**Tracked electric scooter platform: product brief**

**Who and why**
- Landowners, event crews and hobby riders who cross snow, sand and wet grass where wheels dig in.
- Each machine is built to order for one customer, about 40 a year. Customers pick their own grips and hand controls, so these must fit a standard 22.2 mm bicycle bar.

**What it must do**
- Carry one rider of 120 kg, seated with back support. The seat comes off with hand tools for riding standing.
- Drive at 10 km/h forward and 4 km/h in reverse, and turn on the spot.
- Drive up, and park on, a 10-degree slope.
- Run for 45 minutes of mixed driving on a charge.
- Press on the ground with no more than 15 kPa, rider included, and clear a 140 mm obstacle between the tracks.

**Safety**
- If the rider falls off or the power fails, it stops by itself: within 4 m from full speed on level ground.
- A dead machine can be pushed by hand.

**Limits**
- Fits a trailer bay 1,350 mm wide and 950 mm long; 170 kg at most without the rider.
- Withstands a 400 N rearward pull on the handlebar, 400 N against the back support, 1,200 N on the seat, and a 1,200 N step 160 mm off the deck's centreline.
- Lives outdoors in rain, mud and snow. Private ground only.
- Batteries and electrics can be reached without taking off the seat or handlebar.

**Cost and making**
- A middle-priced product: cost matters, but less than reliability.
- Made by a welding and sheet-metal workshop. Its deburring drum takes small pieces only, and special tooling must be paid back by hundreds of like pieces a year.

---

I size everything at the brief's limits: 170 kg plus a 120 kg rider, so 290 kg or 2,845 N, half of it on each track.

**Why the axle sits high**

Ground pressure sets the belt. With 455 mm of flat run on each side, a belt 255 mm wide gives 2,845 / (2 × 0.455 × 0.255) = 12.3 kPa. A 200 mm belt would give 15.6 and fail. I buy an endless corded belt, since no tool for one pays at 80 a year.

A low track with its sprocket at ground level is simplest. But a 267 mm sprocket on a belt 25 mm thick over its lugs puts the axle 159 mm up, and a box that hangs 109 mm below the axle would clear only 50 mm. So each track is a triangle: sprocket at the apex, axle at 317 mm, five pairs of road wheels below. The box floor then stands at 208 mm. The lowest thing between the tracks is the cross bar, 164 mm up.

The sprocket, with a plain support wheel beside it, fills the inboard half of the belt and engages two of its three rows of drive lugs; the wall between its pockets guides the belt. That leaves the outboard half for the frame's pivot boss, on two 6205 bearings at the end of the same shaft. Three tube legs join the boss to a 40 × 40 × 2 spine that carries the wheel axles.

**Keeping the rider level**

Frames bolted solid to the box would pass every bump straight to the rider. I let them pitch about the axle, tie their noses with a solid 30 × 25 bar, and put two coil shocks between bar and box, on a lever of 261 mm. The seat is 139 mm behind the axle, so the rider draws the shocks out: 1,177 N × 139 / 261 / 2 = 313 N each. An ordinary shock only resists being pressed in, so each gets an inner rebound spring. Together the springs give 93 N/mm either way, and the rider takes 3.4 of the 8 mm outward stroke. Full drive takes 2.5 more. At the full 14 mm inward the bar sees 1,302 N × 425 mm / 3,750 mm³ = 148 MPa, which S355 bears once; the clevis welds need a fatigue sum before release.

**Torque, and where it must stop**

Turning on the spot is the hard duty. With a grip of 0.8 the ground resists with 0.8 × 2,845 × 0.455 / 4 = 259 N m. Over a gauge of 0.956 m and a drive radius of 0.1375 m that asks 37 N m a track. Each side has a 1,000 W gear motor of 18 N m at 500 rpm and a 14:35 chain stage: 43 N m rated at 200 rpm, or 10.4 km/h, which the board holds to 10.

A motor in line with the axle would save the chain. But a motor 190 mm long leaves 60 mm of half the box, and the inner bearing takes 36 of that. So the motor sits beside the axle. Motor and inner bearing share one 4 mm drive plate, which keeps most of the chain's pull (1,890 N at the motor's full 54 N m) out of the welded box.

The half shaft carries the machine while it turns. At the collar outside the box its bending is 1,422 N × 173 mm = 246 N m, or 93 MPa on 30 mm, reversing every turn, and the R1 fillet about doubles it locally. Mild steel would tire, so it is turned from 42CrMo4 bought quenched and tempered.

More torque would do harm. I estimate that the nose lifts at 67 N m a track with a seated rider, so the controllers stop at 35 A, or 60 N m. That margin is thin, so both track frames need anti-tip skids behind, as low as the foot of a 10-degree slope allows; their reach, and how their arms pass the belt that runs round each frame, have to be worked out within the bay's 950 mm and proved in a tipping trial at full drive, and they will cost some climb over banks. Until then, safety against tipping backward is missed: the model that follows has no skids, and it isn't released until they are in.

For steering, a turning column would need a head bearing and a sensor. I weld the column rigid and give each grip a forward and a reverse thumb lever for its own track.

The motors slow the machine in normal use, on level ground at 1.2 m/s² with the levers released. Spring-applied brakes on their tails give 2.7 × 15 = 40.5 N m a track. The stop button, pressed or pulled by its lanyard, drops the main contactor and the brake supply, whatever the board does. Hand levers free the brakes for pushing.

**A deck that is also the door**

Side doors would weaken the walls that carry the axle, so the whole deck is a lid, with column and seat post bolted to it. It hinges at the front, is held shut by two screws, and two friction stays hold it at any angle up to 80 degrees. The lid rests on the drive plates and presses foam tape on the walls. A T-shaped bar under it leads the column's load to the hinges: 400 N at the handlebar asks about 900 N of them. The column's foot, 40 × 40 × 4, sees about 66 MPa.

The price is cables that must follow the lid. Control leads run inside the column, through a rubber seal, and hang in loops before they reach the board or the contactor. Power wiring stays in the box. Two 24 V, 25 Ah batteries sit in front, to balance the rider. Filter fans with rain louvres cool the motors from the rear wall.

**What the workshop makes**

Box, lid, plates and clevises are laser-cut S235, bent and welded; frame legs, spines, column and post are sawn tube; bosses and welded axles are turned from S355, which welds well. Most small plates are tumbled. Lid, tub and column top don't fit the drum, so their open cut edges get a 0.3 mm milled chamfer to help the powder hold. Only the road wheels earn a mould: 20 a machine, 800 a year. Sprockets are cut from HDPE. Belts, shocks, bearings, motors, lamps and saddle are bought.

**Putting it together**

Each drive plate is fitted out on the bench with motor, bearing and pinion, and lowered in. It is 2 mm short, and a shim takes up the scatter of the welded box. The half shaft comes in from outside; then chain, guard, batteries, sprocket and bare track frame follow. The belt is hung on before the wheels. The rear pair goes on last with its axle right forward, and a screw pushes that axle back to tension the belt. Shocks, lid, column and seat close the job. Later, the chain is tightened from behind by a draw bolt, once the motor's four bolts are eased under the open lid.

**Against the brief**

- Rider of 120 kg, seated: open until the seat load below is proved; on level ground the shocks keep stroke in hand at full drive, but a 10-degree climb or a hard lean on the backrest will reach their stop, which calls for a longer outward stroke or stiffer springs.
- Standing use: not shown; two bolts free the post, and go back in to keep rain out, but I still owe the torques at which a standing rider tips it.
- 22.2 mm controls: met, the bar is 22.2 mm.
- Speeds: to be tested, 10 and 4 km/h; at 10.4 km/h the motors can push with 625 N, but the tracks' drag takes an unmeasured share. Deep snow is to be tested too.
- Turning on the spot: to be tested; it needs 37 N m before track drag, of 43 rated and 60 at the limit.
- Parking on 10 degrees: to be tested; it needs 34.0 N m a track of the 40.5 that the brakes are set to. Set to 2.3 N m they would give 34.5, which leaves almost nothing for their scatter. Each one is measured, since I estimate that the tail lifts at 51.
- Driving up 10 degrees: to be tested. The slope takes 494 N; the tracks push 625 N rated and 873 N at the limit, and drag is unknown.
- 45 minutes: to be tested; 1.2 kWh allows 1.6 kW on average.
- Ground pressure: met, 12.3 kPa on average over the flat run, of 15 allowed. Clearance: met, 164 mm for an obstacle of 140.
- Emergency stop: met on level ground with the lanyard worn, or the power gone: the spring brakes slow it at 2.03 m/s² and take 2.78² / (2 × 2.03) = 1.9 m plus their delay. With the lanyard unworn, the levers spring back and the board slows it at 1.2 m/s², which takes 2.78² / (2 × 1.2) = 3.2 m; a delay of 0.28 s would use up the rest of the 4 m, so it must be measured. At a gentler 0.5 m/s² it would run on for 7.7 m. Down a 10-degree slope the motors, held to 70 N m for both tracks, do little more than keep its speed from rising, and the spring brakes slow it at only about 0.33 m/s², over some 11.7 m. That hazard stays open: it takes a lower speed downhill, or stronger brakes with skids in front against tipping.
- Pushing when dead: to be tested; levers under the lid free both brakes, but track drag is unknown.
- Trailer bay: met without the skids, 1,211 × 845 mm, or 873 with the rear axles fully back; that leaves the skids 77 mm.
- Mass: not shown. I budget 140 kg; the pieces as drawn add up to nearer 157, which leaves 13 of the 170 for the skids, to be weighed with them.
- Handlebar, backrest, seat and deck loads: to be tested. The tubes stay at or below 135 MPa, but how the lid shares load between bar, plates and hinges needs a proof load.
- Rain, mud and snow: to be tested; in frost the batteries mustn't take charge, so the braking motors need another outlet, such as a resistor.
- Access: met, two screws.
- Cost: not costed; parts and hours are to be priced before release.

design.py (build123d, millimetres) builds the pieces and their assembly, and ends with product, the parts list, where each made piece names the folder of its shop programs. Its other words: bodies: what moves as one, the first standing still; joins: how the copies of a body hold; joints: a tree, each at 0 in the pose drawn; stops: copies that meet at the end of a range; loops: pins that close a linkage; couples: gears, screws, belts and cables; rolls: how it runs on the floor; springs: their two ends; cables: drawn only; order: each copy with the way it comes from, and how far; show: about six seconds of the product at work; along: threaded on before the wire is fixed; carries: the load of its use; yearly: how many are made in a year; spec: the ratings, loads, sizes and flows of such a product; drives: what moves each axis; tools: tool points with their payload. Part 1 of 4:

FILE: design.py
import functools
import math

from build123d import *


SIDES = (1, -1)  # the rider's left (+x), then the right; the front is at -y
TUBE, TUBE_WALL, TUBE_R = 40, 2, 4  # square tube of the spines; column and seat post are as wide
CLEAR = {3: 3.4, 4: 4.5, 5: 5.5, 6: 6.6, 8: 9, 10: 11, 12: 13.5}  # clearance holes
PITCH = {3: 0.5, 4: 0.7, 5: 0.8, 6: 1, 8: 1.25, 10: 1.5, 12: 1.75, 16: 2}
WASHER = {6: (6.4, 12, 1.6), 8: (8.4, 16, 1.6), 10: (10.5, 20, 2)}  # ISO 7089
BIG_WASHER, WHEEL_WASHER = (8.4, 24, 2), (8.4, 23, 4)  # ISO 7093 and DIN 6340, M8
FLANGE_NUT = (26, 2.5, 16.1)  # DIN 6926 M12: flange, its thickness, height
EDGE_BREAK = 0.3  # the open cut edges of lid, tub and column top are chamfered by so much before coating

# Rubber track
TRACK_X, TRACK_W, BELT_T, ROWS = 478, 255, 8, 30
CORD = BELT_T / 2  # along its cords the belt has the sprocket's pitch, 66.5
LUG_H, LUG_TAPER = 17, 13
TREAD_LUGS, FORKED_LUGS, FORKED_LUG = [(-111, 24, 26), (-46, 24, 23), (15, 24, 23), (77, 24, 23), (111, 24, 26)], (-77, -15, 46), (19, 20, LUG_H)  # across, length, width
LUG_NOTCH, MOULD_SEAM_X, MOULD_SEAM = (7, 4), 104.5, (1.5, 1)
STUDS, STUD = (-70, 0, 70), (13, 22, 13)  # half a row further on
RIBS, RIB, CLEAT = (-18, -9.5, 9.5, 18), (3.5, 206, 1.5), (5, 18, 3)
EDGE_LUG, EDGE_LUG_X = (22, 23), 115  # guide blocks inside, two to a row
DRIVE_LUG, DRIVE_LUG_X = (30, 25, 16), (-40, 0, 40)  # the sprocket drives the inboard and the middle row; both side rows guide the road wheels
# Eased, the stiff belt (1969 inside) stands off in arcs. With the rear axle 12 further back it is taut and wraps three pockets of the sprocket; 16 of travel are left for pretension and stretch.
NOSE_R, FRONT_BOW, REAR_BOW = 92, 1100, 700

# Road wheels
WHEEL_D, WHEEL_W, WHEEL_GAUGE = 140, 45, 55  # gauge: from the track's middle to a wheel's back
WHEEL_Z = LUG_H + BELT_T + WHEEL_D / 2
MID_AXLE_Y, AXLE_STEP = -5, 145
FRONT_AXLE, REAR_AXLE = (-350, 143), (305, WHEEL_Z)
MID_AXLES = [(MID_AXLE_Y + k * AXLE_STEP, WHEEL_Z) for k in (-1, 0, 1)]
AXLES = [FRONT_AXLE, *MID_AXLES, REAR_AXLE]
WHEEL_BEARING = (20, 27, 42, 12)  # 6004: bore, inner ring, outside, width
WHEEL_SEAT, WHEEL_SINK = 41.8, 2  # the seats still grip once the nylon has swollen in the damp
WHEEL_WALL, WHEEL_HUB_D, WHEEL_DRAFT = 3.5, 76, 1.5
WHEEL_CORNER_R, WHEEL_ROOT_R = 2, WHEEL_WALL / 2  # inside corners between its walls, and at the roots of spokes and ribs
WHEEL_CRESTS = (4, WHEEL_W - 5)  # free edges of the ribs at the back, and of the spokes
WHEEL_PARTING = WHEEL_W - WHEEL_SINK - WHEEL_BEARING[3]
WHEEL_GAP = WHEEL_PARTING - WHEEL_SINK - WHEEL_BEARING[3]  # between its two bearings
WHEEL_WINDOW_R, WHEEL_WINDOW_W, WHEEL_WINDOW_ARC, WHEEL_SPOKES = 52, 14, 56, 3
WHEEL_DIMPLE_R, WHEEL_DIMPLE = 30, (3.5, 1)
AXLE_D, AXLE_SEAT_D = 25, 19.98
AXLE_SHOULDER = WHEEL_GAUGE + WHEEL_SINK
AXLE_END = WHEEL_GAUGE + WHEEL_W - WHEEL_SINK - 0.5
REAR_STUD, REAR_STUD_L, REAR_SHOULDER = 12, 24, AXLE_END - 2.5
SPACER_D, SPACER_BORE, SPACER_FOOT, SPACER_NOSE = 26, 20.2, 32, 3
CRUSH_SLEEVE = (31, TUBE - 2 * TUBE_WALL - 0.4)  # the rear nuts clamp the spine against it

# Track frames
AXLE_Z = 317  # the drive axle, at y = 0
SPINE_X, SPINE_Y, SPINE_TOP = 496, (-255, 350), WHEEL_Z + TUBE / 2
TENSION_SLOT = (-20, 28)  # travel of the rear axle
TENSION_LUG, TENSION_Y, TENSION_OUT, TENSION_SCREW = (26, 30, 10), 256, 13, 70  # a screw beside the spine pushes the rear axle back
CAP, CAP_T, PLUG_L = 38, 3, 12
CHEEK_T, CHEEK_R, CHEEK_LAP = 5, 22, 55
BOSS_D, BOSS_X, BOSS_BORE = 70, (482, 578), 51.98  # bore M7
BOSS_BEARING, BOSS_SINK = (25, 33.6, 52, 15), 2  # 6205
CIRCLIP, CIRCLIP_GROOVE = (45.6, 55, 2), 2.15  # DIN 472 52 x 2: inside, groove, thickness
GREASE_X = 551
# Legs from the spine to the boss: section, foot (x, y), head (x, y, z)
FRONT_LEG = ((30, 20), (504, -212), (504, 0, AXLE_Z))
MID_LEG = ((40, 20), (502, -100), (542, 0, AXLE_Z))
REAR_LEG = ((40, 20), (500, 188), (566, -8, AXLE_Z - 7))
LEG_WALL, LEG_R = 2, 3
BAR_Y, BAR_Z, BAR_W, BAR_H = -259.5, 179, 25, 30  # cross bar
BAR_END = SPINE_X + TUBE / 2

# Body
BOX_W, BOX_L, BOX_Z, BOX_R = 510, 452, 208, 4
WALL, SIDE_T = 4, 5  # thickness of tub and side walls
FLOOR_Z, RIM_Z = BOX_Z + WALL, 414
FRONT_Y, REAR_Y = -BOX_L / 2, BOX_L / 2
GASKET, GASKET_IN, WALL_TOP = (10, 6), 1, RIM_Z - 3.9  # the lid lies on the drive plates and squeezes the foam by a third
LID_T, LID_OVER, LID_LIP, LID_R, LID_FRONT = 4, 3, 30, 4, FRONT_Y + 0.5
LID_GAP = 0.2  # room for the coat between lip and rear wall; the hinges are welded with the lid screwed shut
LID_Z = RIM_Z + LID_T
LID_BAR, LID_ARM = (60, 426, 10), (484, 44)  # a T under the lid leads the column's load to the hinges
LID_SCREW_X, LID_SCREW_Z = 180, 397
HINGE_X, HINGE_L, HINGE_R, HINGE_T, HINGE_PIN = 185, 85, 5, 3, 6
HINGE_Y, HINGE_Z, LID_OPEN = FRONT_Y - HINGE_R, LID_Z + HINGE_T, 80
HINGE_DOWN, HINGE_BACK = 33, 14
# Two friction stays hold the lid at any angle (55 N m on an arm of 46 asks 600 N of each) and end its swing
STAY_X, STAY_EYE, STAY_STUDS = 231, 14, (16, 9)
STAY_FOOT, STAY_HEAD = Vector(0, -200, FLOOR_Z + STAY_EYE), Vector(0, -187, RIM_Z - LID_BAR[2] - STAY_EYE)
STAY_D, STAY_BORE, STAY_ROD, STAY_PIN, STAY_TUBE, STAY_SPARE = 18, 15, 8, 6, 140, 2
STAY_L = (STAY_HEAD - STAY_FOOT).length
HINGE_AT = Vector(0, HINGE_Y, HINGE_Z)
STAY_STROKE = (HINGE_AT + (STAY_HEAD - HINGE_AT).rotate(Axis.X, LID_OPEN) - STAY_FOOT).length - STAY_L
PAD, PAD_T, SHAFT_HOLE = 120, 10, 38  # bearing pad on the side wall
LAMP_X, LAMP_Z = 180, 333
LAMP_FLANGE, LAMP_FLAT, LAMP_T = (130, 94), (76, 44), 5
LAMP_BEZEL, LAMP_WINDOW, LAMP_BODY = (80, 82, 10), 56, (76, 72, 36)
LAMP_CUT_OUT = (LAMP_BODY[0] + 2, LAMP_BODY[1] + 2)
LAMP_SCREWS, LAMP_GASKET_T, LAMP_OUT = (106, 35), 1, 0.8  # its gasket is squeezed by a fifth
UNIT_SCREW = 4  # lamps and electrical units: one diameter of thread in the wall

# Suspension
# Each shock rests between its main spring and a rebound spring in its barrel, 560 N each, and gives 93 N/mm either way.
SHOCK_X, SHOCK_L, SHOCK_LEAN, SHOCK_OUT, SHOCK_IN = 71, 165, 11, 8, 14
SHOCK_TOP = (-259, 352)
SHOCK_FOOT = (SHOCK_TOP[0] - SHOCK_L * math.sin(math.radians(SHOCK_LEAN)), SHOCK_TOP[1] - SHOCK_L * math.cos(math.radians(SHOCK_LEAN)))
EYE_D, EYE_W, EYE_BORE = 21, 24, 8.1
SPRING_D, SPRING_WIRE, SPRING_COILS, SPRING_FREE = 43, 6, 4.5, 86
SPRING_TOP, SPRING_L = 70, 76  # below the upper eye; fitted length
BARREL_D, BARREL_END, ROD_D, PISTON_D, PISTON_T, GLAND = 28, 112, 12, 24, 6, 108
REBOUND_D, REBOUND_WIRE, REBOUND_COILS, REBOUND_FREE, REBOUND_L = 23, 4, 10, 75, 60
CLEVIS_T, CLEVIS_GAP, CLEVIS_R, CLEVIS_NOSE = 3, 24.6, 3, 9
UPPER_CLEVIS = (-19, 24)  # its web, below and above the eye
LOWER_CLEVIS = (BAR_Z - BAR_H / 2 + 2 - SHOCK_FOOT[1], BAR_Z + BAR_H / 2 - 1 - SHOCK_FOOT[1])
PITCH_RANGE = (-1.7, 3)  # nose up, nose down: the shocks' whole stroke

# Column and handlebar
FOOT, FOOT_R, FOOT_T, FOOT_BOLTS, CABLE_HOLE = (130, 152), 36, 8, 116, 24
FOOT_Z = LID_Z + FOOT_T
COLUMN_Y = -146
COLUMN = [(143, 0), (347, -21), (562, 12)]  # length and lean to the rear of each tube
COLUMN_WALLS, POST_WALL, POST_R = (4, 4, 3), 4, 6  # 400 N on the handlebar gives 66 MPa at the foot's weld
BAR_HOLE_AT, SIDE_HOLE_AT, LEAD_HOLE_AT = 523, 494, 460  # along the top tube
STOP_AT, GAUGE_AT, DASH_THREAD, PANEL_PITCH = 546, 492, 16, 1  # stop button and charge gauge face the rider, within a thumb's reach
SIDE_HOLE, LEAD_HOLE, LEAD_D, LEAD_APART = 12, 18, 3.5, 2.6
STOP_LEAD_D, STOP_LEAD_AHEAD = 4, 8
SEAL_SQUEEZE = 0.8  # a tenth of the rubber round the leads
WEEP, WEEP_AT = 4, 12  # rain leaves the column's foot on the right, above the weld and on the neutral axis
HANDLEBAR_D, HANDLEBAR_WALL, HANDLEBAR_L = 22.2, 2, 450
GRIP_D, GRIP_L, GRIP_END, GRIP_BORE = 30, 121, 3, 21.5  # the rubber is stretched over the bar
THROTTLE_X, THROTTLE_DROP, THROTTLE_D, LEVER_L, LEVER_REST = (57, 99), 34, 34, 80, 12

# Seat
POST_Y, POST_L, POST_CAP_T = 139, 564, 8
STEM_D, STEM_TOP = 22, 1064
SOCKET_D, SOCKET_L, SOCKET_BORE, SOCKET_BOLT_UP, SOCKET_HOLE = 32, 38, 22.1, 14, 6.2  # a cross bolt keeps the saddle straight
SEAT_PLATE, SEAT_PLATE_Y, SEAT_PLATE_T, SEAT_SCREWS = (136, 130), 20, 8, (64, 100)
HOOP_D, HOOP_WALL, HOOP_X, HOOP_R = 16, 2, 55, 50
HOOP_START, HOOP_BACK, HOOP_H = -20, 174, 287  # from the post: its ends, its back, its height
BACKREST, BACKREST_R, BACKREST_T, BACKREST_Z, BACKREST_SCREWS = (234, 198), 60, 42, 1242, 80
# Saddle: y from the post, half width, underside, top, depth of the channel
SADDLE = [(-171, 9, 12, 32, 0), (-166, 20, 5, 41, 0), (-152, 29, 0, 50, 0), (-127, 39, -6, 57, 1), (-98, 57, -12, 62, 2), (-67, 92, -17, 65, 4), (-35, 128, -20, 69, 8),
          (5, 147, -19, 75, 12), (45, 145, -13, 81, 14), (80, 125, -5, 85, 14), (105, 88, 4, 85, 12), (117, 50, 17, 77, 7), (122, 20, 32, 64, 2)]
SADDLE_SEAM, SEAM_R = [(-26, -12), (-29, 7), (-24, 24), (-12, 43), (10, 56), (35, 62), (60, 66), (85, 67)], 1.2  # y, z round each side panel

# Drive: all that follows is inside the body or the tracks
PLATE_X, PLATE_T, PLATE_R, PLATE_FLANGE = 50, 4, 4, 64
PLATE_FOOT_Y, PLATE_RELIEF = (-204, 204), 5  # a drive plate stands on the floor between these, clear of the tub's bends
PLATE_GAP, SHIM_X, SHIM_Z = 2, (60, 112), (224, 388)  # it goes in 2 short, against the front wall; a shim of 1, 1.5, 2 or 2.5, chosen to suit, fills the gap behind
AIR_WAY_Y, AIR_WAY_Z = (168, 200), (340, 398)
PLATE_TOP_Y, PLATE_NOTCH = (-164, 208), 12  # the lid lies between these; beyond them its bar and gasket have room
MOTOR_WAY, MOTOR_WAY_BACK = 28, 6  # a motor is unbolted, drawn off its pilot and lifted out with its pinion on
PLATE_BOLT_X, PLATE_BOLT_Z = 98, (240, 372)
INNER_UNIT = (25, 34, 95, 70, 68, 27, 35.8)  # UCF 205: bore, ring, square, bolts, boss, boss height, height
OUTER_UNIT = (30, 40.5, 108, 83, 80, 31, 40.2)  # UCF 206
UNIT_FLANGE, UNIT_HOLE, UNIT_SET_IN, UNIT_SET_TURNS = 14, 12, 4.5, (60, -60)
CHAIN_PITCH, ROLLER_D, CHAIN_INSIDE, LINKS = 12.7, 7.77, 6.35, 48  # chain 420
WHEEL_TEETH, PINION_TEETH, TOOTH_T, TOOTH_TIP, SEAT_R = 35, 14, 5.8, 4, 3.95
TOOTH_SIDE = (6, 1.6)  # ISO 606: both sides of the teeth taper to the tip
CHAIN_X, CENTRES, CHAIN_DIP = 22, 143, 90 - 7.5 * 360 / WHEEL_TEETH
MOTOR_Y, MOTOR_Z = CENTRES * math.cos(math.radians(CHAIN_DIP)), AXLE_Z - CENTRES * math.sin(math.radians(CHAIN_DIP))
MOTOR_PILOT, MOTOR_PCD, MOTOR_SHAFT, MOTOR_SLOT, MOTOR_L = 70, 100, 20, 8, 190
# The motor is set by a gauge and bolted on the bench. A draw bolt through the rear wall holds it against the chain's pull, and takes up wear once a ring spanner has eased its four bolts.
DRAW_X, DRAW_BOLT = 72, 40
RELEASE_Z, RELEASE_T, RELEASE_L, RELEASE_SWING = 180, 5, 88, 30  # a lever on each brake frees it, so that the scooter can be pushed
PINION_HUB, PINION_L, PINION_SET_Z = 38, 22, 14
CHAIN_HUB_SPIGOT, CHAIN_HUB_FLANGE, CHAIN_HUB_D, CHAIN_HUB_L, CHAIN_HUB_T = 40, 72, 45, 26, 8
CHAIN_PCD, CHAIN_SCREWS, CHAIN_SET_Z = 56, 5, 20
GUARD_X, GUARD_Y, GUARD_Z, GUARD_T = 14.5, (-86, 186), (235, 401), 1.5
PAN_X, PAN_TOP = 16.5, 374  # a pan on the drive plate shuts the chain in from below and in front; the cables cross under it
GUARD_TOP_L, GUARD_TAB, GUARD_SCREWS, GUARD_SCREW_Z = 216, 28, 110, 384
SPROCKET_D, SPROCKET_TEETH, SPROCKET_X, SPROCKET_W = 267, 13, 428, 60
SPROCKET_POCKET, POCKET_R, SPROCKET_WEB, SPROCKET_RECESS = (27, 19, 25), 6.5, 24, 200  # pocket: along its floor, deep, across; the wall between the two rows guides the belt both ways
POCKET_FLANK, POCKET_MOUTH, POCKET_KNEE = 8, 30, 5  # the flanks lean as the lugs do, and flare from 5 under the rim
SPROCKET_RIB, SPROCKET_RIB_FROM, SPROCKET_RIB_R = 10, 42, 11
SUPPORT_X, SUPPORT_W, SUPPORT_WEB, SUPPORT_RECESS = 380, 20, 12, 164
HUB_D, HUB_SPIGOT, HUB_PCD, HUB_BOLTS = 152, 60, 130, 6
HUB_X = (SUPPORT_X + SUPPORT_W - SUPPORT_WEB, SPROCKET_X + SPROCKET_WEB)
# The half shafts carry the scooter as they turn: they are cut from bar that is sold quenched and tempered, 42CrMo4+QT to EN 10083-3
SHAFT_X, SHAFT_STEP_X, COLLAR_D, SHAFT_PLAY = (20, 575), 96, 35, 0.02
COLLAR_R = 1  # fillet where the collar meets the outer bearing's seat: the corner of a UC 205 or 206 insert clears so much
SHAFT_CLIP, SHAFT_GROOVE = (23.9, 30, 1.2), (51.7, 1.3)  # DIN 471 25 x 1.2 keeps the shaft in, as its collar keeps it out
SHAFT_SHIM = (25, 35, 3)  # DIN 988 rings, 0 to 6 in all, take up the scatter of the welded body; the chain hub is then slid in line with the pinion
COLLAR_X = BOX_W / 2 + PAD_T + OUTER_UNIT[6]
HUB_KEY, CHAIN_KEY, MOTOR_KEY = (8, 7, 50), (8, 7, 28), (6, 6, 18)  # DIN 6885 A
KEY_SINK, KEY_GRIP = {8: 4, 6: 3.5}, 0.03  # seats P9
HUB_KEY_X, CHAIN_KEY_X, MOTOR_KEY_X = 417, 35.5, 33
SLEEVE_D, SLEEVE_BORE, END_CAP_L, END_CAP_FLOOR = 33, 25.2, 16, 6

# Electrics
BATTERY, BATTERY_X, BATTERY_Y, MAT_T = (186, 120, 145), 153, -112, 2
TRAY_T, TRAY_H, TRAY_PLAY = 1.5, 20, 0.5
BATTERY_POSTS = (120, 60)
STRAP, STRAP_T, STRAP_SCREWS, STRAP_BOLT = (152, 30, 14), 2, 133, 160
CONTROLLER, CONTROLLER_X, CONTROLLER_Y, CONTROLLER_SCREWS = (154, 100, 42), 172, 14, (142, 84)
CONTACTOR_AT, CONTACTOR_SCREWS = (0, -122), 66
FUSE_AT, FUSE_SCREWS = (0, -190), 70
CONVERTER_AT, CONVERTER_SCREWS = (-160, 340), 86  # y, z on the right drive plate
BOARD, BOARD_AT, BOARD_T, BOARD_SCREWS, STANDOFF = (100, 110), (-152, 340), 1.6, (90, 100), 10  # on the left drive plate
PLUGS = {"J1": (-40, 12), "J2": (40, -33), "J3": (40, -11), "J4": (40, 11), "J5": (40, 33), "J6": (26, 46), "J7": (8, 46), "J8": (-10, 46), "J9": (-28, 46), "J10": (-40, -30), "J11": (-40, -14),
         "J13": (-8, -46)}
LOW_Z, LOW_WAYS, HIGH_WAY, LAMP_WAY, WAY_D = 224, (-25, 10, 45), (-76, 392), (-194, 262), 16
KEY_Z, CHARGE_Z = 269, 237  # in the rear wall
PANEL_HOLES = {KEY_Z: 19.4, CHARGE_Z: 20.4}
# A filter fan in the rear wall blows on each motor; the air passes the drive plates and leaves in the middle: 50 m3/h carry 400 W off at 20 K
FAN_X, FAN_Z, OUTLET_Z, VENT, VENT_HOLE, VENT_SCREWS, FAN_DEPTH, OUTLET_DEPTH = 170, 312, 334, 92, 76, 71.5, 38, 14


# ---------------------------------------------------------------- shared forms
def polar(radius, degrees):
    return Vector(radius * math.cos(math.radians(degrees)), radius * math.sin(math.radians(degrees)))


def grid(size, centre=(0, 0)):
    """The four corners of a bolt pattern."""
    return [(centre[0] + i * size[0] / 2, centre[1] + j * size[1] / 2) for i in (-1, 1) for j in (-1, 1)]


def half_section(points, corners=None):
    """The sketch of a round piece, from (radius, z) points; corners gives radii for some of them, by number."""
    with BuildSketch(Plane.XZ) as sketch:
        with BuildLine():
            Polyline(*points, close=True)
        make_face()
        for k, radius in (corners or {}).items():
            fillet(sketch.vertices().sort_by_distance(points[k])[0], radius)
    return sketch.sketch


def ring_section(bore, outside, z0, z1, edge=0.5):
    """A bush, with all four edges broken by so much."""
    a, b = bore / 2, outside / 2
    if not edge:
        return [(a, z0), (b, z0), (b, z1), (a, z1)]
    return [(a + edge, z0), (b - edge, z0), (b, z0 + edge), (b, z1 - edge), (b - edge, z1), (a + edge, z1), (a, z1 - edge), (a, z0 + edge)]


def tube_section(w, h, wall, radius, z=0):
    with BuildSketch(Plane.XY.offset(z)) as sketch:
        RectangleRounded(w, h, radius)
        RectangleRounded(w - 2 * wall, h - 2 * wall, radius - wall, mode=Mode.SUBTRACT)
    return sketch.sketch


def channel_section(y0, y1, legs, t, radius):
    """A sheet that lies on z = 0 from y0 to y1 and is bent up at each end where legs gives a height."""
    with BuildSketch(Plane.YZ) as sketch:
        start = [(y0 + t, t), (y0 + t, legs[0]), (y0, legs[0])] if legs[0] else [(y0, t)]
        Polygon(*start, (y0, 0), (y1, 0), (y1, legs[1]), (y1 - t, legs[1]), (y1 - t, t), align=None)
        for z, r in ((0, radius + t), (t, radius)):
            fillet([v for v in sketch.vertices() if abs(v.Y - z) < 1e-6 and (legs[0] or v.X > y0 + t)], r)
    return sketch.sketch


def circles(plane, points, d):
    with BuildSketch(plane) as sketch:
        with Locations(*points):
            Circle(d / 2)
    return sketch.sketch


def keyway(bore, key):
    """The broached slot of a hub, toward +X; DIN 6885 leaves 0.3 over the key."""
    with BuildSketch() as sketch:
        Rectangle(keyway_top(bore, key), key[0], align=(Align.MIN, Align.CENTER))
    return sketch.sketch


def key_top(bore, key):
    return bore / 2 - KEY_SINK[key[0]] + key[1]


def keyway_top(bore, key):
    return key_top(bore, key) + 0.3


def keyseat(d, key, z, grip=KEY_GRIP):
    """The floor of a key's seat in a shaft along Z, on its +X side."""
    with BuildSketch(Plane((d / 2 - KEY_SINK[key[0]], 0, z), x_dir=(0, 0, 1), z_dir=(1, 0, 0))) as sketch:
        SlotOverall(key[2] - grip, key[0] - grip)
    return sketch.sketch


ON_FLOOR = (Align.CENTER, Align.CENTER, Align.MIN)
HANGING = (Align.CENTER, Align.CENTER, Align.MAX)


# ---------------------------------------------------------------- rubber track
def belt_line(out):
    """The belt's line in (y, z), so far out from its inner face: round four wheels, with a straight or an arc between them."""
    nose = Vector(FRONT_AXLE[0] + NOSE_R - WHEEL_D / 2, FRONT_AXLE[1])
    wheels = [(Vector(0, AXLE_Z), SPROCKET_D / 2, FRONT_BOW), (nose, NOSE_R, None), (Vector(MID_AXLES[0]), WHEEL_D / 2, None), (Vector(REAR_AXLE), WHEEL_D / 2, REAR_BOW)]
    spans = []
    for (a, ra, bow), (b, rb, _) in zip(wheels, wheels[1:] + wheels[:1]):
        gap, way = (b - a).length, (b - a).normalized()
        if bow:
            turn = math.degrees(math.acos(((bow - ra) ** 2 + gap**2 - (bow - rb) ** 2) / (2 * gap * (bow - ra))))
            centre = a + way.rotate(Axis.Z, turn) * (bow - ra)
            leave, reach = (a - centre).normalized(), (b - centre).normalized()
            span = Edge.make_three_point_arc(*(centre + v * (bow + out) for v in (leave, (leave + reach).normalized(), reach)))
        else:
            leave = reach = way.rotate(Axis.Z, -math.degrees(math.acos((ra - rb) / gap)))
            span = Edge.make_line(a + leave * (ra + out), b + reach * (rb + out))
        spans.append((leave, span, reach))
    edges = []
    for k, (centre, radius, _) in enumerate(wheels):
        reach, (leave, span, _) = spans[k - 1][2], spans[k]
        edges += [Edge.make_three_point_arc(*(centre + v * (radius + out) for v in (reach, (reach + leave).normalized(), leave))), span]
    return edges


def belt_stations(count, shift=0):
    """Frames on the belt's inner face, at even steps along its cords from the top of the sprocket: X along it, Y across, Z outward."""
    edges = belt_line(CORD)
    step = sum(e.length for e in edges) / count
    top = math.radians((edges[0] @ 0 - Vector(0, AXLE_Z)).get_angle(Vector(0, 1))) * (SPROCKET_D / 2 + CORD)
    frames = []
    for k in range(count):
        run, i = (top + k * step + shift) % (step * count), 0
        while run > edges[i].length:
            run, i = run - edges[i].length, i + 1
        along = edges[i] % (run / edges[i].length)
        frames.append(Plane(edges[i] @ (run / edges[i].length), x_dir=along, z_dir=along.rotate(Axis.Z, -90)).location * Pos(0, 0, -CORD))
    return frames


@functools.cache
def rubber_block(length, width, height, taper=LUG_TAPER, root=1.5, forked=False):
    with BuildPart() as part:
        with BuildSketch(Plane.XY.offset(-root)):
            Rectangle(length, width)
        extrude(amount=height + root, taper=taper)
        if forked:
            with BuildSketch(Plane.YZ):
                Polygon((0, height - LUG_NOTCH[1]), (LUG_NOTCH[0] / 2, height), (-LUG_NOTCH[0] / 2, height), align=None)
            extrude(amount=length, both=True, mode=Mode.SUBTRACT)
    return part.part.solid()


def make_track():
    row = sum(e.length for e in belt_line(CORD)) / ROWS
    inward = Rot(180, 0, 0)
    blocks = [at * Pos(0, x, BELT_T) * rubber_block(length, width, LUG_H) for at in belt_stations(ROWS) for x, length, width in TREAD_LUGS]
    blocks += [at * Pos(0, x, BELT_T) * rubber_block(*FORKED_LUG, forked=True) for at in belt_stations(ROWS) for x in FORKED_LUGS]
    blocks += [at * Pos(0, x, BELT_T) * rubber_block(*STUD, forked=True) for at in belt_stations(ROWS, row / 2) for x in STUDS]
    for shift in RIBS:
        for at in belt_stations(ROWS, row / 2 + shift):
            blocks.append(at * Pos(0, 0, BELT_T) * rubber_block(*RIB, 0))
            blocks += [at * Pos(0, side * EDGE_LUG_X, BELT_T) * rubber_block(*CLEAT, 0) for side in SIDES]
    blocks += [at * Pos(0, side * EDGE_LUG_X) * inward * rubber_block(*EDGE_LUG, LUG_H) for at in belt_stations(2 * ROWS) for side in SIDES]
    blocks += [at * Pos(0, x) * inward * rubber_block(*DRIVE_LUG, POCKET_FLANK) for at in belt_stations(ROWS) for x in DRIVE_LUG_X]
    with BuildPart() as part:
        extrude(Face(Wire(belt_line(BELT_T)), [Wire(belt_line(0))]), amount=TRACK_W / 2, both=True)
        for side in SIDES:
            extrude(Pos(0, 0, side * MOULD_SEAM_X) * Face(Wire(belt_line(BELT_T + MOULD_SEAM[1])), [Wire(belt_line(CORD))]), amount=MOULD_SEAM[0] / 2, both=True)
        add(blocks, clean=False)
    return part.part


# ---------------------------------------------------------------- road wheels
def make_road_wheel():
    slope, wall = math.tan(math.radians(WHEEL_DRAFT)), WHEEL_WALL
    rim, hub, seat, part_z = WHEEL_D / 2, WHEEL_HUB_D / 2, WHEEL_SEAT / 2, WHEEL_PARTING
    up, web, under, shoulder = WHEEL_W - part_z, part_z - wall, WHEEL_W - wall, part_z - WHEEL_GAP
    bore, boss, band = seat - 1.5, seat + wall - 0.75, rim - wall - 0.4
    section = [(seat + 0.6, 0), (boss, 0), (boss + under * slope / 2, under), (hub - wall, under), (hub - wall + (under - web) * slope, web), (band, web),
               (band + web * slope / 2, 0), (rim - 1.3, 0), (rim - 0.3, 1), (rim, part_z), (rim - 0.2, WHEEL_W - 1), (rim - 1.2, WHEEL_W), (band + up * slope / 2, WHEEL_W),
               (band, part_z), (hub + up * slope, part_z), (hub, WHEEL_W - 1), (hub - 1, WHEEL_W), (seat + 0.6, WHEEL_W), (seat, WHEEL_W - WHEEL_SINK),
               (seat, part_z), (bore, part_z), (bore + WHEEL_GAP * slope / 2, shoulder), (seat, shoulder), (seat, WHEEL_SINK)]
    with BuildPart() as part:
        with BuildSketch(Plane.XY.offset(under)):  # ribs at the back
            for turn in (-14, 14):
                with PolarLocations((boss + band + 1) / 2, WHEEL_SPOKES, turn):
                    Rectangle(band - boss + 3, wall - 0.5)
        extrude(amount=WHEEL_CRESTS[0] - under, taper=0.7)
        revolve(half_section([(hub - 1, part_z - 1), (rim, part_z - 1), (rim, WHEEL_W), (hub - 1, WHEEL_W)]), Axis.Z, mode=Mode.SUBTRACT)
        revolve(half_section(section, {4: WHEEL_CORNER_R + wall, **{k: WHEEL_CORNER_R for k in (2, 3, 5, 13, 14)}}), Axis.Z)
        with BuildSketch(Plane.XY.offset(part_z)):  # spokes on the face
            with PolarLocations((hub + band) / 2, WHEEL_SPOKES):
                Rectangle(band - hub + 3, wall - 0.5)
        extrude(amount=WHEEL_CRESTS[1] - part_z, taper=1)
        flanks = [f for f in part.faces() if f.geom_type in (GeomType.PLANE, GeomType.BSPLINE) and abs(f.normal_at().Z) < 0.1]
        fillet([e for f in flanks for e in f.edges() if all(abs(e.center().Z - z) > 0.01 for z in WHEEL_CRESTS)], WHEEL_ROOT_R)
        with BuildSketch(Plane.XY.offset(web)):  # windows
            for k in range(WHEEL_SPOKES):
                middle = (k + 0.5) * 360 / WHEEL_SPOKES
                SlotArc(Edge.make_three_point_arc(*(polar(WHEEL_WINDOW_R, middle + a * WHEEL_WINDOW_ARC / 2) for a in (-1, 0, 1))), WHEEL_WINDOW_W)
        extrude(amount=wall, dir=(0, 0, 1), taper=2, mode=Mode.SUBTRACT)
        with Locations((0, 0, WHEEL_W)), PolarLocations(WHEEL_DIMPLE_R, WHEEL_SPOKES):
            Hole(WHEEL_DIMPLE[0] / 2, WHEEL_DIMPLE[1])
    return part.part


def axle_end():
    """(radius, z) of one half of a welded axle, from its middle outward."""
    seat = AXLE_SEAT_D / 2
    return [(AXLE_D / 2, AXLE_SHOULDER - 0.5), (AXLE_D / 2 - 0.5, AXLE_SHOULDER), (seat, AXLE_SHOULDER), (seat, AXLE_END - 1), (seat - 1, AXLE_END)]


def rear_axle_end():
    seat, stud, tip = AXLE_SEAT_D / 2, REAR_STUD / 2, REAR_SHOULDER + REAR_STUD_L
    return [(seat, REAR_SHOULDER - 0.5), (seat - 0.5, REAR_SHOULDER), (stud, REAR_SHOULDER), (stud, tip - 1.2), (stud - 1.2, tip)]


def both_ends(end):
    return [(0, -end[-1][1]), *((r, -z) for r, z in reversed(end)), *end, (0, end[-1][1])]


def tapped_end(d, depth, z, way):
    """A tapped hole in the end of a shaft at z, which runs in along way: the thread, then the rest of its drill."""
    core, drilled = (d - PITCH[d]) / 2, depth + 4 * PITCH[d]
    return half_section([(r, z + way * t) for r, t in ((0, 0), (d / 2, 0), (d / 2, depth), (core, depth), (core, drilled), (0, drilled + 0.36 * core))])


AXLE_TAP, SHAFT_TAP, BAR_TAP = 22, 25, 28  # depths of thread


def make_wheel_axle():
    with BuildPart() as part:
        revolve(half_section(both_ends(axle_end())), Axis.Z)
        for way in SIDES:
            revolve(tapped_end(8, AXLE_TAP, way * AXLE_END, -way), Axis.Z, mode=Mode.SUBTRACT)
    return part.part


def make_rear_axle():
    with BuildPart() as part:
        revolve(half_section(both_ends(rear_axle_end())), Axis.Z)
    return part.part


LONG_SPACER = AXLE_SHOULDER + SPINE_X - TRACK_X - TUBE / 2
SHORT_SPACER = AXLE_SHOULDER - SPINE_X + TRACK_X - TUBE / 2


def make_spacer(length, bore=SPACER_BORE, outside=SPACER_D):
    with BuildPart() as part:
        revolve(half_section(ring_section(bore, outside, 0, length, 0.3)), Axis.Z)
    return part.part


def make_wheel_spacer():
    return make_spacer(WHEEL_GAP)


def make_axle_spacer(length):
    """A wide foot bridges the spine's slot; the nose bears on a wheel bearing's inner ring."""
    bore, foot, nose, step = SPACER_BORE / 2, SPACER_FOOT / 2, SPACER_D / 2, length - SPACER_NOSE
    with BuildPart() as part:
        revolve(half_section([(bore, 0.3), (bore + 0.3, 0), (foot - 0.3, 0), (foot, 0.3), (foot, step - 0.5), (foot - 0.5, step), (nose, step), (nose, length - 0.3), (nose - 0.3, length),
                              (bore + 0.3, length), (bore, length - 0.3)]), Axis.Z)
    return part.part


def make_long_spacer():
    return make_axle_spacer(LONG_SPACER)


def make_short_spacer():
    return make_axle_spacer(SHORT_SPACER)


def make_crush_sleeve():
    return make_spacer(CRUSH_SLEEVE[1], outside=CRUSH_SLEEVE[0])


# ---------------------------------------------------------------- track frames
def make_spine():
    """Along Z, which is the product's y; the axles pass along X."""
    with BuildPart() as part:
        extrude(tube_section(TUBE, TUBE, TUBE_WALL, TUBE_R, SPINE_Y[0]), amount=SPINE_Y[1] - SPINE_Y[0])
        with BuildSketch(Plane.YZ):
            with Locations(*((0, y) for y, _ in MID_AXLES)):
                Circle(AXLE_D / 2 + 0.1)
            SlotCenterPoint((0, REAR_AXLE[0] + sum(TENSION_SLOT) / 2), (0, REAR_AXLE[0] + TENSION_SLOT[1]), SPACER_BORE)
        extrude(amount=TUBE, both=True, mode=Mode.SUBTRACT)
    return part.part


def make_cap(hole=0, t=CAP_T):
    with BuildPart() as part:
        with BuildSketch():
            RectangleRounded(CAP, CAP, TUBE_R - 1)
            if hole:
                Circle(hole / 2, mode=Mode.SUBTRACT)
        extrude(amount=t)
    return part.part


def make_tube_cap():
    return make_cap()


def make_tension_lug():
    with BuildPart() as part:
        with BuildSketch() as sketch:
            Rectangle(*TENSION_LUG[:2], align=(Align.MIN, Align.CENTER))
            fillet(sketch.vertices().group_by(Axis.X)[-1], 8)
        extrude(amount=TENSION_LUG[2])
        with Locations((TENSION_OUT, 0)):
            Hole(5)
    return part.part


def make_post_cap():
    return make_cap(STEM_D + 0.3, POST_CAP_T)


def make_cheek(window):
    """Carries the front axle and the cross bar; X is the product's y, Y its z."""
    low, high, lap = WHEEL_Z - TUBE / 2 + TUBE_R + 2, BAR_Z + BAR_H / 2 + 10, SPINE_Y[0] + CHEEK_LAP
    nose, ear = FRONT_AXLE[0] - CHEEK_R, BAR_W / 2 + 10
    with BuildPart() as part:
        with BuildSketch() as sketch:
            with BuildLine():
                Polyline((nose, FRONT_AXLE[1] - CHEEK_R + 6), (SPINE_Y[0] - 10, low), (lap, low), (lap, SPINE_TOP - TUBE_R - 2), (BAR_Y + ear, SPINE_TOP - TUBE_R - 2),
                         (BAR_Y + ear, high), (BAR_Y - ear, high), (BAR_Y - ear - 14, FRONT_AXLE[1] + CHEEK_R), (nose, FRONT_AXLE[1] + CHEEK_R), close=True)
            make_face()
            fillet(sketch.vertices().group_by(Axis.X)[0], 17)
            fillet([v for v in sketch.vertices() if v.X > FRONT_AXLE[0] + CHEEK_R], 6)
            with Locations(FRONT_AXLE):
                Circle(AXLE_D / 2 + 0.15, mode=Mode.SUBTRACT)
            with Locations((BAR_Y, BAR_Z)):
                if window:
                    Rectangle(BAR_W + 0.8, BAR_H + 0.8, mode=Mode.SUBTRACT)
                else:
                    Circle(CLEAR[10] / 2, mode=Mode.SUBTRACT)
        extrude(amount=CHEEK_T)
    return part.part


def make_inner_cheek():
    return make_cheek(True)


def make_outer_cheek():
    return make_cheek(False)


def leg_frame(leg, side):
    """A leg's own frame: the origin on the spine, Z toward the boss, X in the plane of the track."""
    _, (x, y), head = leg
    foot = Vector(side * x, y, SPINE_TOP)
    way = (Vector(side * head[0], *head[1:]) - foot).normalized()
    return Plane(foot, x_dir=Vector(0, way.Z, -way.Y), z_dir=way)


def leg_cuts(leg, side):
    """In the leg's frame: the normal of its foot, a point on the boss's axis, and that axis."""
    frame = leg_frame(leg, side)
    local = lambda way: frame.to_local_coords(frame.origin + Vector(way))
    return local((0, 0, 1)), frame.to_local_coords(Vector(side * leg[2][0], 0, AXLE_Z)), local((1, 0, 0))


LEG_SHORT = 12  # the sawn end stops so far short of the boss's axis


def make_leg(leg, side):
    foot, centre, axis = leg_cuts(leg, side)
    with BuildPart() as part:
        extrude(tube_section(*leg[0], LEG_WALL, LEG_R, -TUBE), amount=centre.Z - LEG_SHORT + TUBE)
        split(bisect_by=Plane((0, 0, 0), z_dir=foot))
        extrude(circles(Plane(centre, z_dir=axis), [(0, 0)], BOSS_D), amount=BOSS_D, both=True, mode=Mode.SUBTRACT)
    return part.part


def make_front_leg():
    return make_leg(FRONT_LEG, 1)


def make_left_strut():
    return make_leg(MID_LEG, 1)


def make_right_strut():
    return make_leg(MID_LEG, -1)


def make_left_rear_leg():
    return make_leg(REAR_LEG, 1)


def make_right_rear_leg():
    return make_leg(REAR_LEG, -1)


BOSS_L, BOSS_SEAT_L = BOSS_X[1] - BOSS_X[0], BOSS_SINK + BOSS_BEARING[3]
BOSS_GROOVES = (BOSS_SEAT_L + 0.1, BOSS_L - BOSS_SEAT_L - 0.1 - CIRCLIP_GROOVE)  # the end screw can't preload the balls


def make_boss():
    with BuildPart() as part:
        revolve(half_section(ring_section(BOSS_BORE, BOSS_D, 0, BOSS_L, 1)), Axis.Z)
        with Locations(*((0, 0, z) for z in BOSS_GROOVES)):
            Cylinder(CIRCLIP[1] / 2, CIRCLIP_GROOVE, align=ON_FLOOR, mode=Mode.SUBTRACT)
        extrude(circles(Plane.YZ, [(0, GREASE_X - BOSS_X[0])], 8), amount=BOSS_D, mode=Mode.SUBTRACT)
    return part.part


def make_cross_bar():
    with BuildPart() as part:
        Box(BAR_H, BAR_W, 2 * BAR_END)
        for way in SIDES:
            revolve(tapped_end(10, BAR_TAP, way * BAR_END, -way), Axis.Z, mode=Mode.SUBTRACT)
    return part.part


# ---------------------------------------------------------------- sprocket and half shaft
def lug_pocket():
    """One pocket for a drive lug, on +X; it runs out past the rim."""
    (along, deep, _), rim, past = SPROCKET_POCKET, SPROCKET_D / 2, 16
    knee = along / 2 + (deep - POCKET_KNEE) * math.tan(math.radians(POCKET_FLANK))
    flank = [(rim + past, knee + (POCKET_KNEE + past) * math.tan(math.radians(POCKET_MOUTH))), (rim - POCKET_KNEE, knee), (rim - deep, along / 2)]
    with BuildSketch() as sketch:
        Polygon(*flank, *((x, -y) for x, y in reversed(flank)), align=None)
        fillet(sketch.vertices(), POCKET_R)
    return sketch.sketch


def rib_bay():
    """The hollow between two ribs of the sprocket, on +X."""
    half = 180 / HUB_BOLTS
    apex = Vector(SPROCKET_RIB / 2 / math.sin(math.radians(half)), 0)
    with BuildSketch() as sketch:
        Polygon(apex, apex + polar(SPROCKET_D, -half), apex + polar(SPROCKET_D, half), align=None)
        with Locations(Rot(0, 0, 180)):
            Circle(SPROCKET_RECESS / 2, mode=Mode.INTERSECT)
        fillet(sketch.vertices(), SPROCKET_RIB_R)
    return sketch.sketch


def make_sprocket():
    across = SPROCKET_POCKET[2]
    with BuildPart() as part:
        Cylinder(SPROCKET_D / 2, SPROCKET_W, align=ON_FLOOR)
        for z in (0, SPROCKET_W - across):  # a row of pockets in each face
            with BuildSketch(Plane.XY.offset(z)):
                with Locations(*(Rot(0, 0, k * 360 / SPROCKET_TEETH) for k in range(SPROCKET_TEETH))):
                    add(lug_pocket())
            extrude(amount=across, mode=Mode.SUBTRACT)
        with BuildSketch(Plane.XY.offset(SPROCKET_WEB)):
            Circle(SPROCKET_RIB_FROM)
            with Locations(*(Rot(0, 0, k * 360 / HUB_BOLTS) for k in range(HUB_BOLTS))):
                add(rib_bay())
        extrude(amount=SPROCKET_W, mode=Mode.SUBTRACT)
        Hole(HUB_SPIGOT / 2 + 0.1)
        with PolarLocations(HUB_PCD / 2, HUB_BOLTS):
            Hole(CLEAR[8] / 2)
    return part.part


def make_support_wheel():
    with BuildPart() as part:
        Cylinder(SPROCKET_D / 2, SUPPORT_W, align=ON_FLOOR)
        Cylinder(SUPPORT_RECESS / 2, SUPPORT_W - SUPPORT_WEB, align=ON_FLOOR, mode=Mode.SUBTRACT)
        Hole(HUB_SPIGOT / 2 + 0.1)
        with PolarLocations(HUB_PCD / 2, HUB_BOLTS):
            Hole(CLEAR[8] / 2)
    return part.part


HUB_L, HUB_DISC = HUB_X[1] - HUB_X[0], (SUPPORT_WEB, SPROCKET_X - HUB_X[0])
HUB_BORE, CHAIN_HUB_BORE, PINION_BORE = OUTER_UNIT[0], INNER_UNIT[0], MOTOR_SHAFT + 0.02


def make_sprocket_hub():
    bore, spigot, disc, (a, b) = HUB_BORE / 2, HUB_SPIGOT / 2, HUB_D / 2, HUB_DISC
    with BuildPart() as part:
        revolve(half_section([(bore, 0.8), (bore + 0.8, 0), (spigot - 1, 0), (spigot, 1), (spigot, a), (disc - 1, a), (disc, a + 1), (disc, b - 1), (disc - 1, b), (spigot, b),
                              (spigot, HUB_L - 1), (spigot - 1, HUB_L), (bore + 0.8, HUB_L), (bore, HUB_L - 0.8)]), Axis.Z)
        extrude(keyway(OUTER_UNIT[0], HUB_KEY), amount=HUB_L, mode=Mode.SUBTRACT)
        with PolarLocations(HUB_PCD / 2, HUB_BOLTS):
            Hole(CLEAR[8] / 2)
    return part.part


def shaft_steps():
    """(radius, z) along the half shaft, from its inner end."""
    small, big, collar = (INNER_UNIT[0] - SHAFT_PLAY) / 2, (OUTER_UNIT[0] - SHAFT_PLAY) / 2, COLLAR_D / 2
    points = [(small - 1, SHAFT_X[0]), (small, SHAFT_X[0] + 1), (small, SHAFT_STEP_X), (big, SHAFT_STEP_X + 5), (big, COLLAR_X), (collar - 0.5, COLLAR_X), (collar, COLLAR_X + 0.5),
              (collar, HUB_X[0] - 0.5), (collar - 0.5, HUB_X[0]), (big, HUB_X[0]), (big, HUB_X[1] - 6), (small, HUB_X[1] - 1), (small, SHAFT_X[1] - 1), (small - 1, SHAFT_X[1])]
    return [(r, x - SHAFT_X[0]) for r, x in points]


SHAFT_L, SHAFT_GROOVE_Z = SHAFT_X[1] - SHAFT_X[0], SHAFT_GROOVE[0] - SHAFT_X[0]
COLLAR_ROOT = ((OUTER_UNIT[0] - SHAFT_PLAY) / 2, COLLAR_X - SHAFT_X[0])
SHAFT_KEYS = [(INNER_UNIT[0], CHAIN_KEY, CHAIN_KEY_X - SHAFT_X[0]), (OUTER_UNIT[0], HUB_KEY, HUB_KEY_X - SHAFT_X[0])]


def make_half_shaft():
    section = [(0, 0), *shaft_steps(), (0, SHAFT_L)]
    with BuildPart() as part:
        revolve(half_section(section, {section.index(COLLAR_ROOT): COLLAR_R}), Axis.Z)
        revolve(tapped_end(10, SHAFT_TAP, SHAFT_L, -1), Axis.Z, mode=Mode.SUBTRACT)
        revolve(half_section(ring_section(SHAFT_CLIP[0], COLLAR_D, SHAFT_GROOVE_Z, SHAFT_GROOVE_Z + SHAFT_GROOVE[1], 0)), Axis.Z, mode=Mode.SUBTRACT)
        for d, key, z in SHAFT_KEYS:
            extrude(keyseat(d, key, z), amount=key[1], mode=Mode.SUBTRACT)
    return part.part


HUB_SLEEVE_L, HUB_SLEEVE_FOOT = BOSS_X[0] + BOSS_SINK - HUB_X[1], (44, 6)
BOSS_SLEEVE_L = BOSS_L - 2 * BOSS_SEAT_L


def make_hub_sleeve():
    bore, outside, (foot, high), length = SLEEVE_BORE / 2, SLEEVE_D / 2, HUB_SLEEVE_FOOT, HUB_SLEEVE_L
    with BuildPart() as part:
        revolve(half_section([(bore, 0.3), (bore + 0.3, 0), (foot / 2, 0), (foot / 2, high - 0.5), (foot / 2 - 0.5, high), (outside, high), (outside, length - 0.3), (outside - 0.3, length),
                              (bore + 0.3, length), (bore, length - 0.3)]), Axis.Z)
    return part.part


def make_boss_sleeve():
    return make_spacer(BOSS_SLEEVE_L, SLEEVE_BORE, SLEEVE_D)


END_CAP_BORE = 18


def make_end_cap():
    hole, bore, outside = CLEAR[10] / 2, END_CAP_BORE / 2, SLEEVE_D / 2
    with BuildPart() as part:
        revolve(half_section([(hole, 0), (outside, 0), (outside, END_CAP_L - 1.5), (outside - 1.5, END_CAP_L), (bore, END_CAP_L), (bore, END_CAP_FLOOR), (hole, END_CAP_FLOOR)]), Axis.Z)
    return part.part


# ---------------------------------------------------------------- chain drive
def pitch_radius(teeth):
    return CHAIN_PITCH / 2 / math.sin(math.pi / teeth)


def chain_teeth(teeth, first_seat):
    """Teeth for chain 420: each flank is an arc about the next roller's seat."""
    step, radius, root, flank = 360 / teeth, pitch_radius(teeth), SEAT_R, CHAIN_PITCH - SEAT_R
    rise = math.degrees(math.asin(TOOTH_TIP / flank))
    with BuildSketch() as sketch:
        with BuildLine():
            for k in range(teeth):
                before, seat, after = (polar(radius, first_seat + (k + i) * step) for i in (-1, 0, 1))
                back, ahead = (before - seat).normalized(), (after - seat).normalized()
                ThreePointArc(seat + back * root, seat - seat.normalized() * root, seat + ahead * root)
                rising = ThreePointArc(*(after - ahead.rotate(Axis.Z, rise * f) * flank for f in (0, 0.5, 1)))
                falling = ThreePointArc(*(seat + ahead.rotate(Axis.Z, -rise * f) * flank for f in (1, 0.5, 0)))
                Line(rising @ 1, falling @ 0)
        make_face()
    return sketch.sketch


def tooth_rim(teeth):
    """(radius, z) of the turned rim that the teeth are cut from."""
    tip, (high, deep) = round(pitch_radius(teeth) + TOOTH_TIP, 1), TOOTH_SIDE
    return [(tip - high, 0), (tip, deep), (tip, TOOTH_T - deep), (tip - high, TOOTH_T)]


def make_chain_wheel():
    with BuildPart() as part:
        extrude(chain_teeth(WHEEL_TEETH, 180 / WHEEL_TEETH), amount=TOOTH_T, dir=(0, 0, 1))
        revolve(half_section([(0, 0), *tooth_rim(WHEEL_TEETH), (0, TOOTH_T)]), Axis.Z, mode=Mode.INTERSECT)
        Hole(CHAIN_HUB_SPIGOT / 2 + 0.05)
        with PolarLocations(CHAIN_PCD / 2, CHAIN_SCREWS, 180):
            Hole(CLEAR[6] / 2)
    return part.part


def make_chain_hub():
    bore, spigot, flange, hub, top = CHAIN_HUB_BORE / 2, CHAIN_HUB_SPIGOT / 2, CHAIN_HUB_FLANGE / 2, CHAIN_HUB_D / 2, TOOTH_T + CHAIN_HUB_T
    with BuildPart() as part:
        revolve(half_section([(bore, 0.5), (bore + 0.5, 0), (spigot - 0.5, 0), (spigot, 0.5), (spigot, TOOTH_T), (flange - 0.5, TOOTH_T), (flange, TOOTH_T + 0.5), (flange, top - 0.5), (flange - 0.5, top),
                              (hub, top), (hub, CHAIN_HUB_L - 0.5), (hub - 0.5, CHAIN_HUB_L), (bore + 0.5, CHAIN_HUB_L), (bore, CHAIN_HUB_L - 0.5)]), Axis.Z)
        extrude(keyway(INNER_UNIT[0], CHAIN_KEY), amount=CHAIN_HUB_L, mode=Mode.SUBTRACT)
        with PolarLocations(CHAIN_PCD / 2, CHAIN_SCREWS, 180):
            Hole(3)
        extrude(circles(Plane.YZ, [(0, CHAIN_SET_Z)], 6), amount=hub, mode=Mode.SUBTRACT)
    return part.part

def make_pinion():
    bore, hub = PINION_BORE / 2, PINION_HUB / 2
    with BuildPart() as part:
        extrude(chain_teeth(PINION_TEETH, 0), amount=TOOTH_T, dir=(0, 0, 1))
        revolve(half_section([(0, 0), *tooth_rim(PINION_TEETH), (0, TOOTH_T)]), Axis.Z, mode=Mode.INTERSECT)
        revolve(half_section([(0, TOOTH_T), (hub, TOOTH_T), (hub, PINION_L - 0.5), (hub - 0.5, PINION_L), (0, PINION_L)]), Axis.Z)
        revolve(half_section([(0, 0), (bore, 0), (bore, PINION_L - 0.5), (bore + 0.5, PINION_L), (0, PINION_L)]), Axis.Z, mode=Mode.SUBTRACT)
        extrude(keyway(MOTOR_SHAFT, MOTOR_KEY), amount=PINION_L, mode=Mode.SUBTRACT)
        extrude(circles(Plane.YZ, [(0, PINION_SET_Z)], 6), amount=hub, mode=Mode.SUBTRACT)
    return part.part


def chain_rollers():
    """Roller centres, with the wheel at the origin and the pinion on +X."""
    big, small = pitch_radius(WHEEL_TEETH), pitch_radius(PINION_TEETH)
    leave = math.degrees(math.acos((big - small) / CENTRES))
    a, b = polar(big, leave), Vector(CENTRES, 0) + polar(small, leave)
    on_wheel, on_pinion = (180 - leave) * WHEEL_TEETH / 360, leave * PINION_TEETH / 360
    half = []
    for k in range(LINKS // 2 + 1):
        if k <= on_wheel:
            half.append(polar(big, 180 - k * 360 / WHEEL_TEETH))
        elif LINKS / 2 - k <= on_pinion:
            half.append(Vector(CENTRES, 0) + polar(small, (LINKS / 2 - k) * 360 / PINION_TEETH))
        else:
            half.append(a + (b - a) * ((k - on_wheel) / (LINKS / 2 - on_wheel - on_pinion)))
    return half + [Vector(p.X, -p.Y) for p in half[-2:0:-1]]


def make_chain():
    rollers, plate = chain_rollers(), 1.5
    links = list(zip(rollers, rollers[1:] + rollers[:1]))
    with BuildPart() as part:
        extrude(circles(Plane.XY, rollers, ROLLER_D), amount=CHAIN_INSIDE / 2, both=True)
        for layer, high in enumerate((11.5, 10)):
            for way in SIDES:
                with BuildSketch(Plane.XY.offset(way * (CHAIN_INSIDE / 2 + layer * plate))):
                    for a, b in links[layer::2]:
                        SlotCenterPoint((a + b) / 2, b, high)
                extrude(amount=plate, dir=(0, 0, way))
    return part.part


# ---------------------------------------------------------------- body
def front_wall(depth=0):
    """In the tub's frame: sketch x and y are the product's x and z; the normal points out of the wall."""
    return Plane((0, FRONT_Y + depth, -BOX_Z), x_dir=(1, 0, 0), z_dir=(0, -1, 0))


PLATE_BOLTS = [(side * PLATE_BOLT_X, z) for side in SIDES for z in PLATE_BOLT_Z]
LAMP_HOLES = [(side * x, z) for side in SIDES for x, z in grid(LAMP_SCREWS, (LAMP_X, LAMP_Z))]
CONTROLLER_HOLES = [(side * x, y) for side in SIDES for x, y in grid(CONTROLLER_SCREWS, (CONTROLLER_X, CONTROLLER_Y))]
CONTACTOR_HOLES = [(CONTACTOR_AT[0] + k * CONTACTOR_SCREWS / 2, CONTACTOR_AT[1]) for k in SIDES]
FUSE_HOLES = [(FUSE_AT[0] + k * FUSE_SCREWS / 2, FUSE_AT[1]) for k in SIDES]
FLOOR_TAPS = CONTROLLER_HOLES + CONTACTOR_HOLES + FUSE_HOLES
STRAP_HOLES = [(side * BATTERY_X, BATTERY_Y + k * STRAP_SCREWS / 2) for side in SIDES for k in (-1, 1)]
CLINCH_HOLE = 8.7  # for M6
VENTS = [*((side * FAN_X, FAN_Z) for side in SIDES), (0, OUTLET_Z)]
VENT_TAPS = [p for centre in VENTS for p in grid((VENT_SCREWS,) * 2, centre)]
STAY_HOLES, STAY_TAPS = ([(side * STAY_X, end.Y) for side in SIDES] for end in (STAY_FOOT, STAY_HEAD))


def make_tub():
    with BuildPart() as part:
        extrude(channel_section(FRONT_Y, REAR_Y, (WALL_TOP - BOX_Z,) * 2, WALL, BOX_R), amount=BOX_W / 2, both=True)
        with BuildSketch(front_wall()):
            with Locations(*((side * LAMP_X, LAMP_Z) for side in SIDES)):
                RectangleRounded(*LAMP_CUT_OUT, 6)
            with Locations(*PLATE_BOLTS):
                Circle(CLEAR[8] / 2)
            with Locations(*LAMP_HOLES):
                Circle(UNIT_SCREW / 2)
        extrude(amount=-WALL, mode=Mode.SUBTRACT)
        with BuildSketch(front_wall(BOX_L)):  # rear wall
            with Locations(*PLATE_BOLTS, *((side * x, z) for side in SIDES for x, z in ((LID_SCREW_X, LID_SCREW_Z), (DRAW_X, MOTOR_Z)))):
                Circle(CLEAR[8] / 2)
            with Locations(*VENTS):
                Circle(VENT_HOLE / 2)
            with Locations(*VENT_TAPS):
                Circle(UNIT_SCREW / 2)
            for z, d in PANEL_HOLES.items():
                with Locations((0, z)):
                    Circle(d / 2)
        extrude(amount=WALL, mode=Mode.SUBTRACT)
        for points, d in ((FLOOR_TAPS, UNIT_SCREW), (STRAP_HOLES, CLINCH_HOLE), (STAY_HOLES, CLEAR[8])):
            extrude(circles(Plane.XY, points, d), amount=WALL, mode=Mode.SUBTRACT)
    return part.part


def make_side_wall():
    """The origin is on the drive axle."""
    with BuildPart() as part:
        with BuildSketch() as sketch:
            with Locations((0, (FLOOR_Z + WALL_TOP) / 2 - AXLE_Z)):
                Rectangle(BOX_L - 2 * WALL, WALL_TOP - FLOOR_Z)
            fillet(sketch.vertices().group_by(Axis.Y)[0], BOX_R)
            Circle(SHAFT_HOLE / 2, mode=Mode.SUBTRACT)
            with Locations(*grid((OUTER_UNIT[3],) * 2)):
                Circle(CLEAR[12] / 2, mode=Mode.SUBTRACT)
        extrude(amount=SIDE_T)
    return part.part


def make_bearing_pad():
    with BuildPart() as part:
        with BuildSketch():
            RectangleRounded(PAD, PAD, 10)
        extrude(amount=PAD_T)
        Hole(SHAFT_HOLE / 2)
        with Locations(*grid((OUTER_UNIT[3],) * 2)):
            Hole(5)
    return part.part


FOOT_HOLES = [(0, y + k * FOOT_BOLTS / 2) for y in (COLUMN_Y, POST_Y) for k in (-1, 1)]


def make_lid():
    """It lies on its top face, with the rear lip up."""
    back = REAR_Y + LID_GAP + LID_T
    with BuildPart() as part:
        extrude(channel_section(LID_FRONT, back, (0, LID_LIP), LID_T, LID_R), amount=BOX_W / 2 + LID_OVER, both=True)
        fillet(part.edges().filter_by(Axis.Z).group_by(Axis.Y)[0], LID_OVER)
        for points, d in ((FOOT_HOLES, CLEAR[10]), ([(0, COLUMN_Y)], CABLE_HOLE)):
            extrude(circles(Plane.XY, points, d), amount=LID_T, mode=Mode.SUBTRACT)
        extrude(circles(Plane.XZ.offset(-back), [(side * LID_SCREW_X, LID_Z - LID_SCREW_Z) for side in SIDES], CLEAR[8]), amount=LID_T, mode=Mode.SUBTRACT)
    return part.part


def make_lid_bar():
    with BuildPart() as part:
        with BuildSketch() as sketch:
            Rectangle(*LID_BAR[:2])
            with Locations((0, (LID_ARM[1] - LID_BAR[1]) / 2)):
                Rectangle(*LID_ARM)
            fillet(sketch.vertices(), 6)
        extrude(amount=LID_BAR[2])
        with Locations(*FOOT_HOLES):
            Hole(5)
        with Locations(*STAY_TAPS):
            Hole(4)
        with Locations((0, COLUMN_Y)):
            Hole(CABLE_HOLE / 2)
    return part.part


def make_lid_gasket():
    """Drawn at its free thickness, from the lid downward."""
    (wide, thick), size = GASKET, (BOX_W - 2 * GASKET_IN, BOX_L - 2 * GASKET_IN)
    with BuildPart() as part:
        with BuildSketch():
            Rectangle(*size)
            Rectangle(*(v - 2 * wide for v in size), mode=Mode.SUBTRACT)
        extrude(amount=-thick)
    return part.part


def make_lead_seal():
    """It grips and seals the five leads where they leave the column."""
    r, high = CABLE_HOLE / 2 + SEAL_SQUEEZE, FOOT_Z - RIM_Z + LID_BAR[2] + 3
    with BuildPart() as part:
        revolve(half_section([(0, -2), (r + 3, -2), (r + 3, 0), (r, 0), (r, high - 3), (r - 2, high), (0, high)]), Axis.Z)
        with Locations(*grid((2 * LEAD_APART,) * 2)):
            Hole(LEAD_D / 2)
        with Locations((0, -STOP_LEAD_AHEAD)):
            Hole(STOP_LEAD_D / 2)
    return part.part


def on_plate(y, z):
    """A place on the right drive plate, whose X points up from the axle."""
    return (z - AXLE_Z, y)


MOTOR_HOLES = [(MOTOR_Y + p.X, MOTOR_Z + p.Y) for p in (polar(MOTOR_PCD / 2, 45 + 90 * k) for k in range(4))]
CABLE_WAYS = [*((y, LOW_Z) for y in LOW_WAYS), HIGH_WAY, LAMP_WAY]
GUARD_MIDDLE = sum(GUARD_Y) / 2
GUARD_HOLES = [(GUARD_MIDDLE + k * GUARD_SCREWS / 2, GUARD_SCREW_Z) for k in (-1, 1)]
BOARD_HOLES = grid(BOARD_SCREWS[::-1], BOARD_AT)
CONVERTER_HOLES = [(CONVERTER_AT[0], CONVERTER_AT[1] + k * CONVERTER_SCREWS / 2) for k in SIDES]
PLATE_TAPS = {1: (BOARD_HOLES, 3), -1: (CONVERTER_HOLES, UNIT_SCREW)}
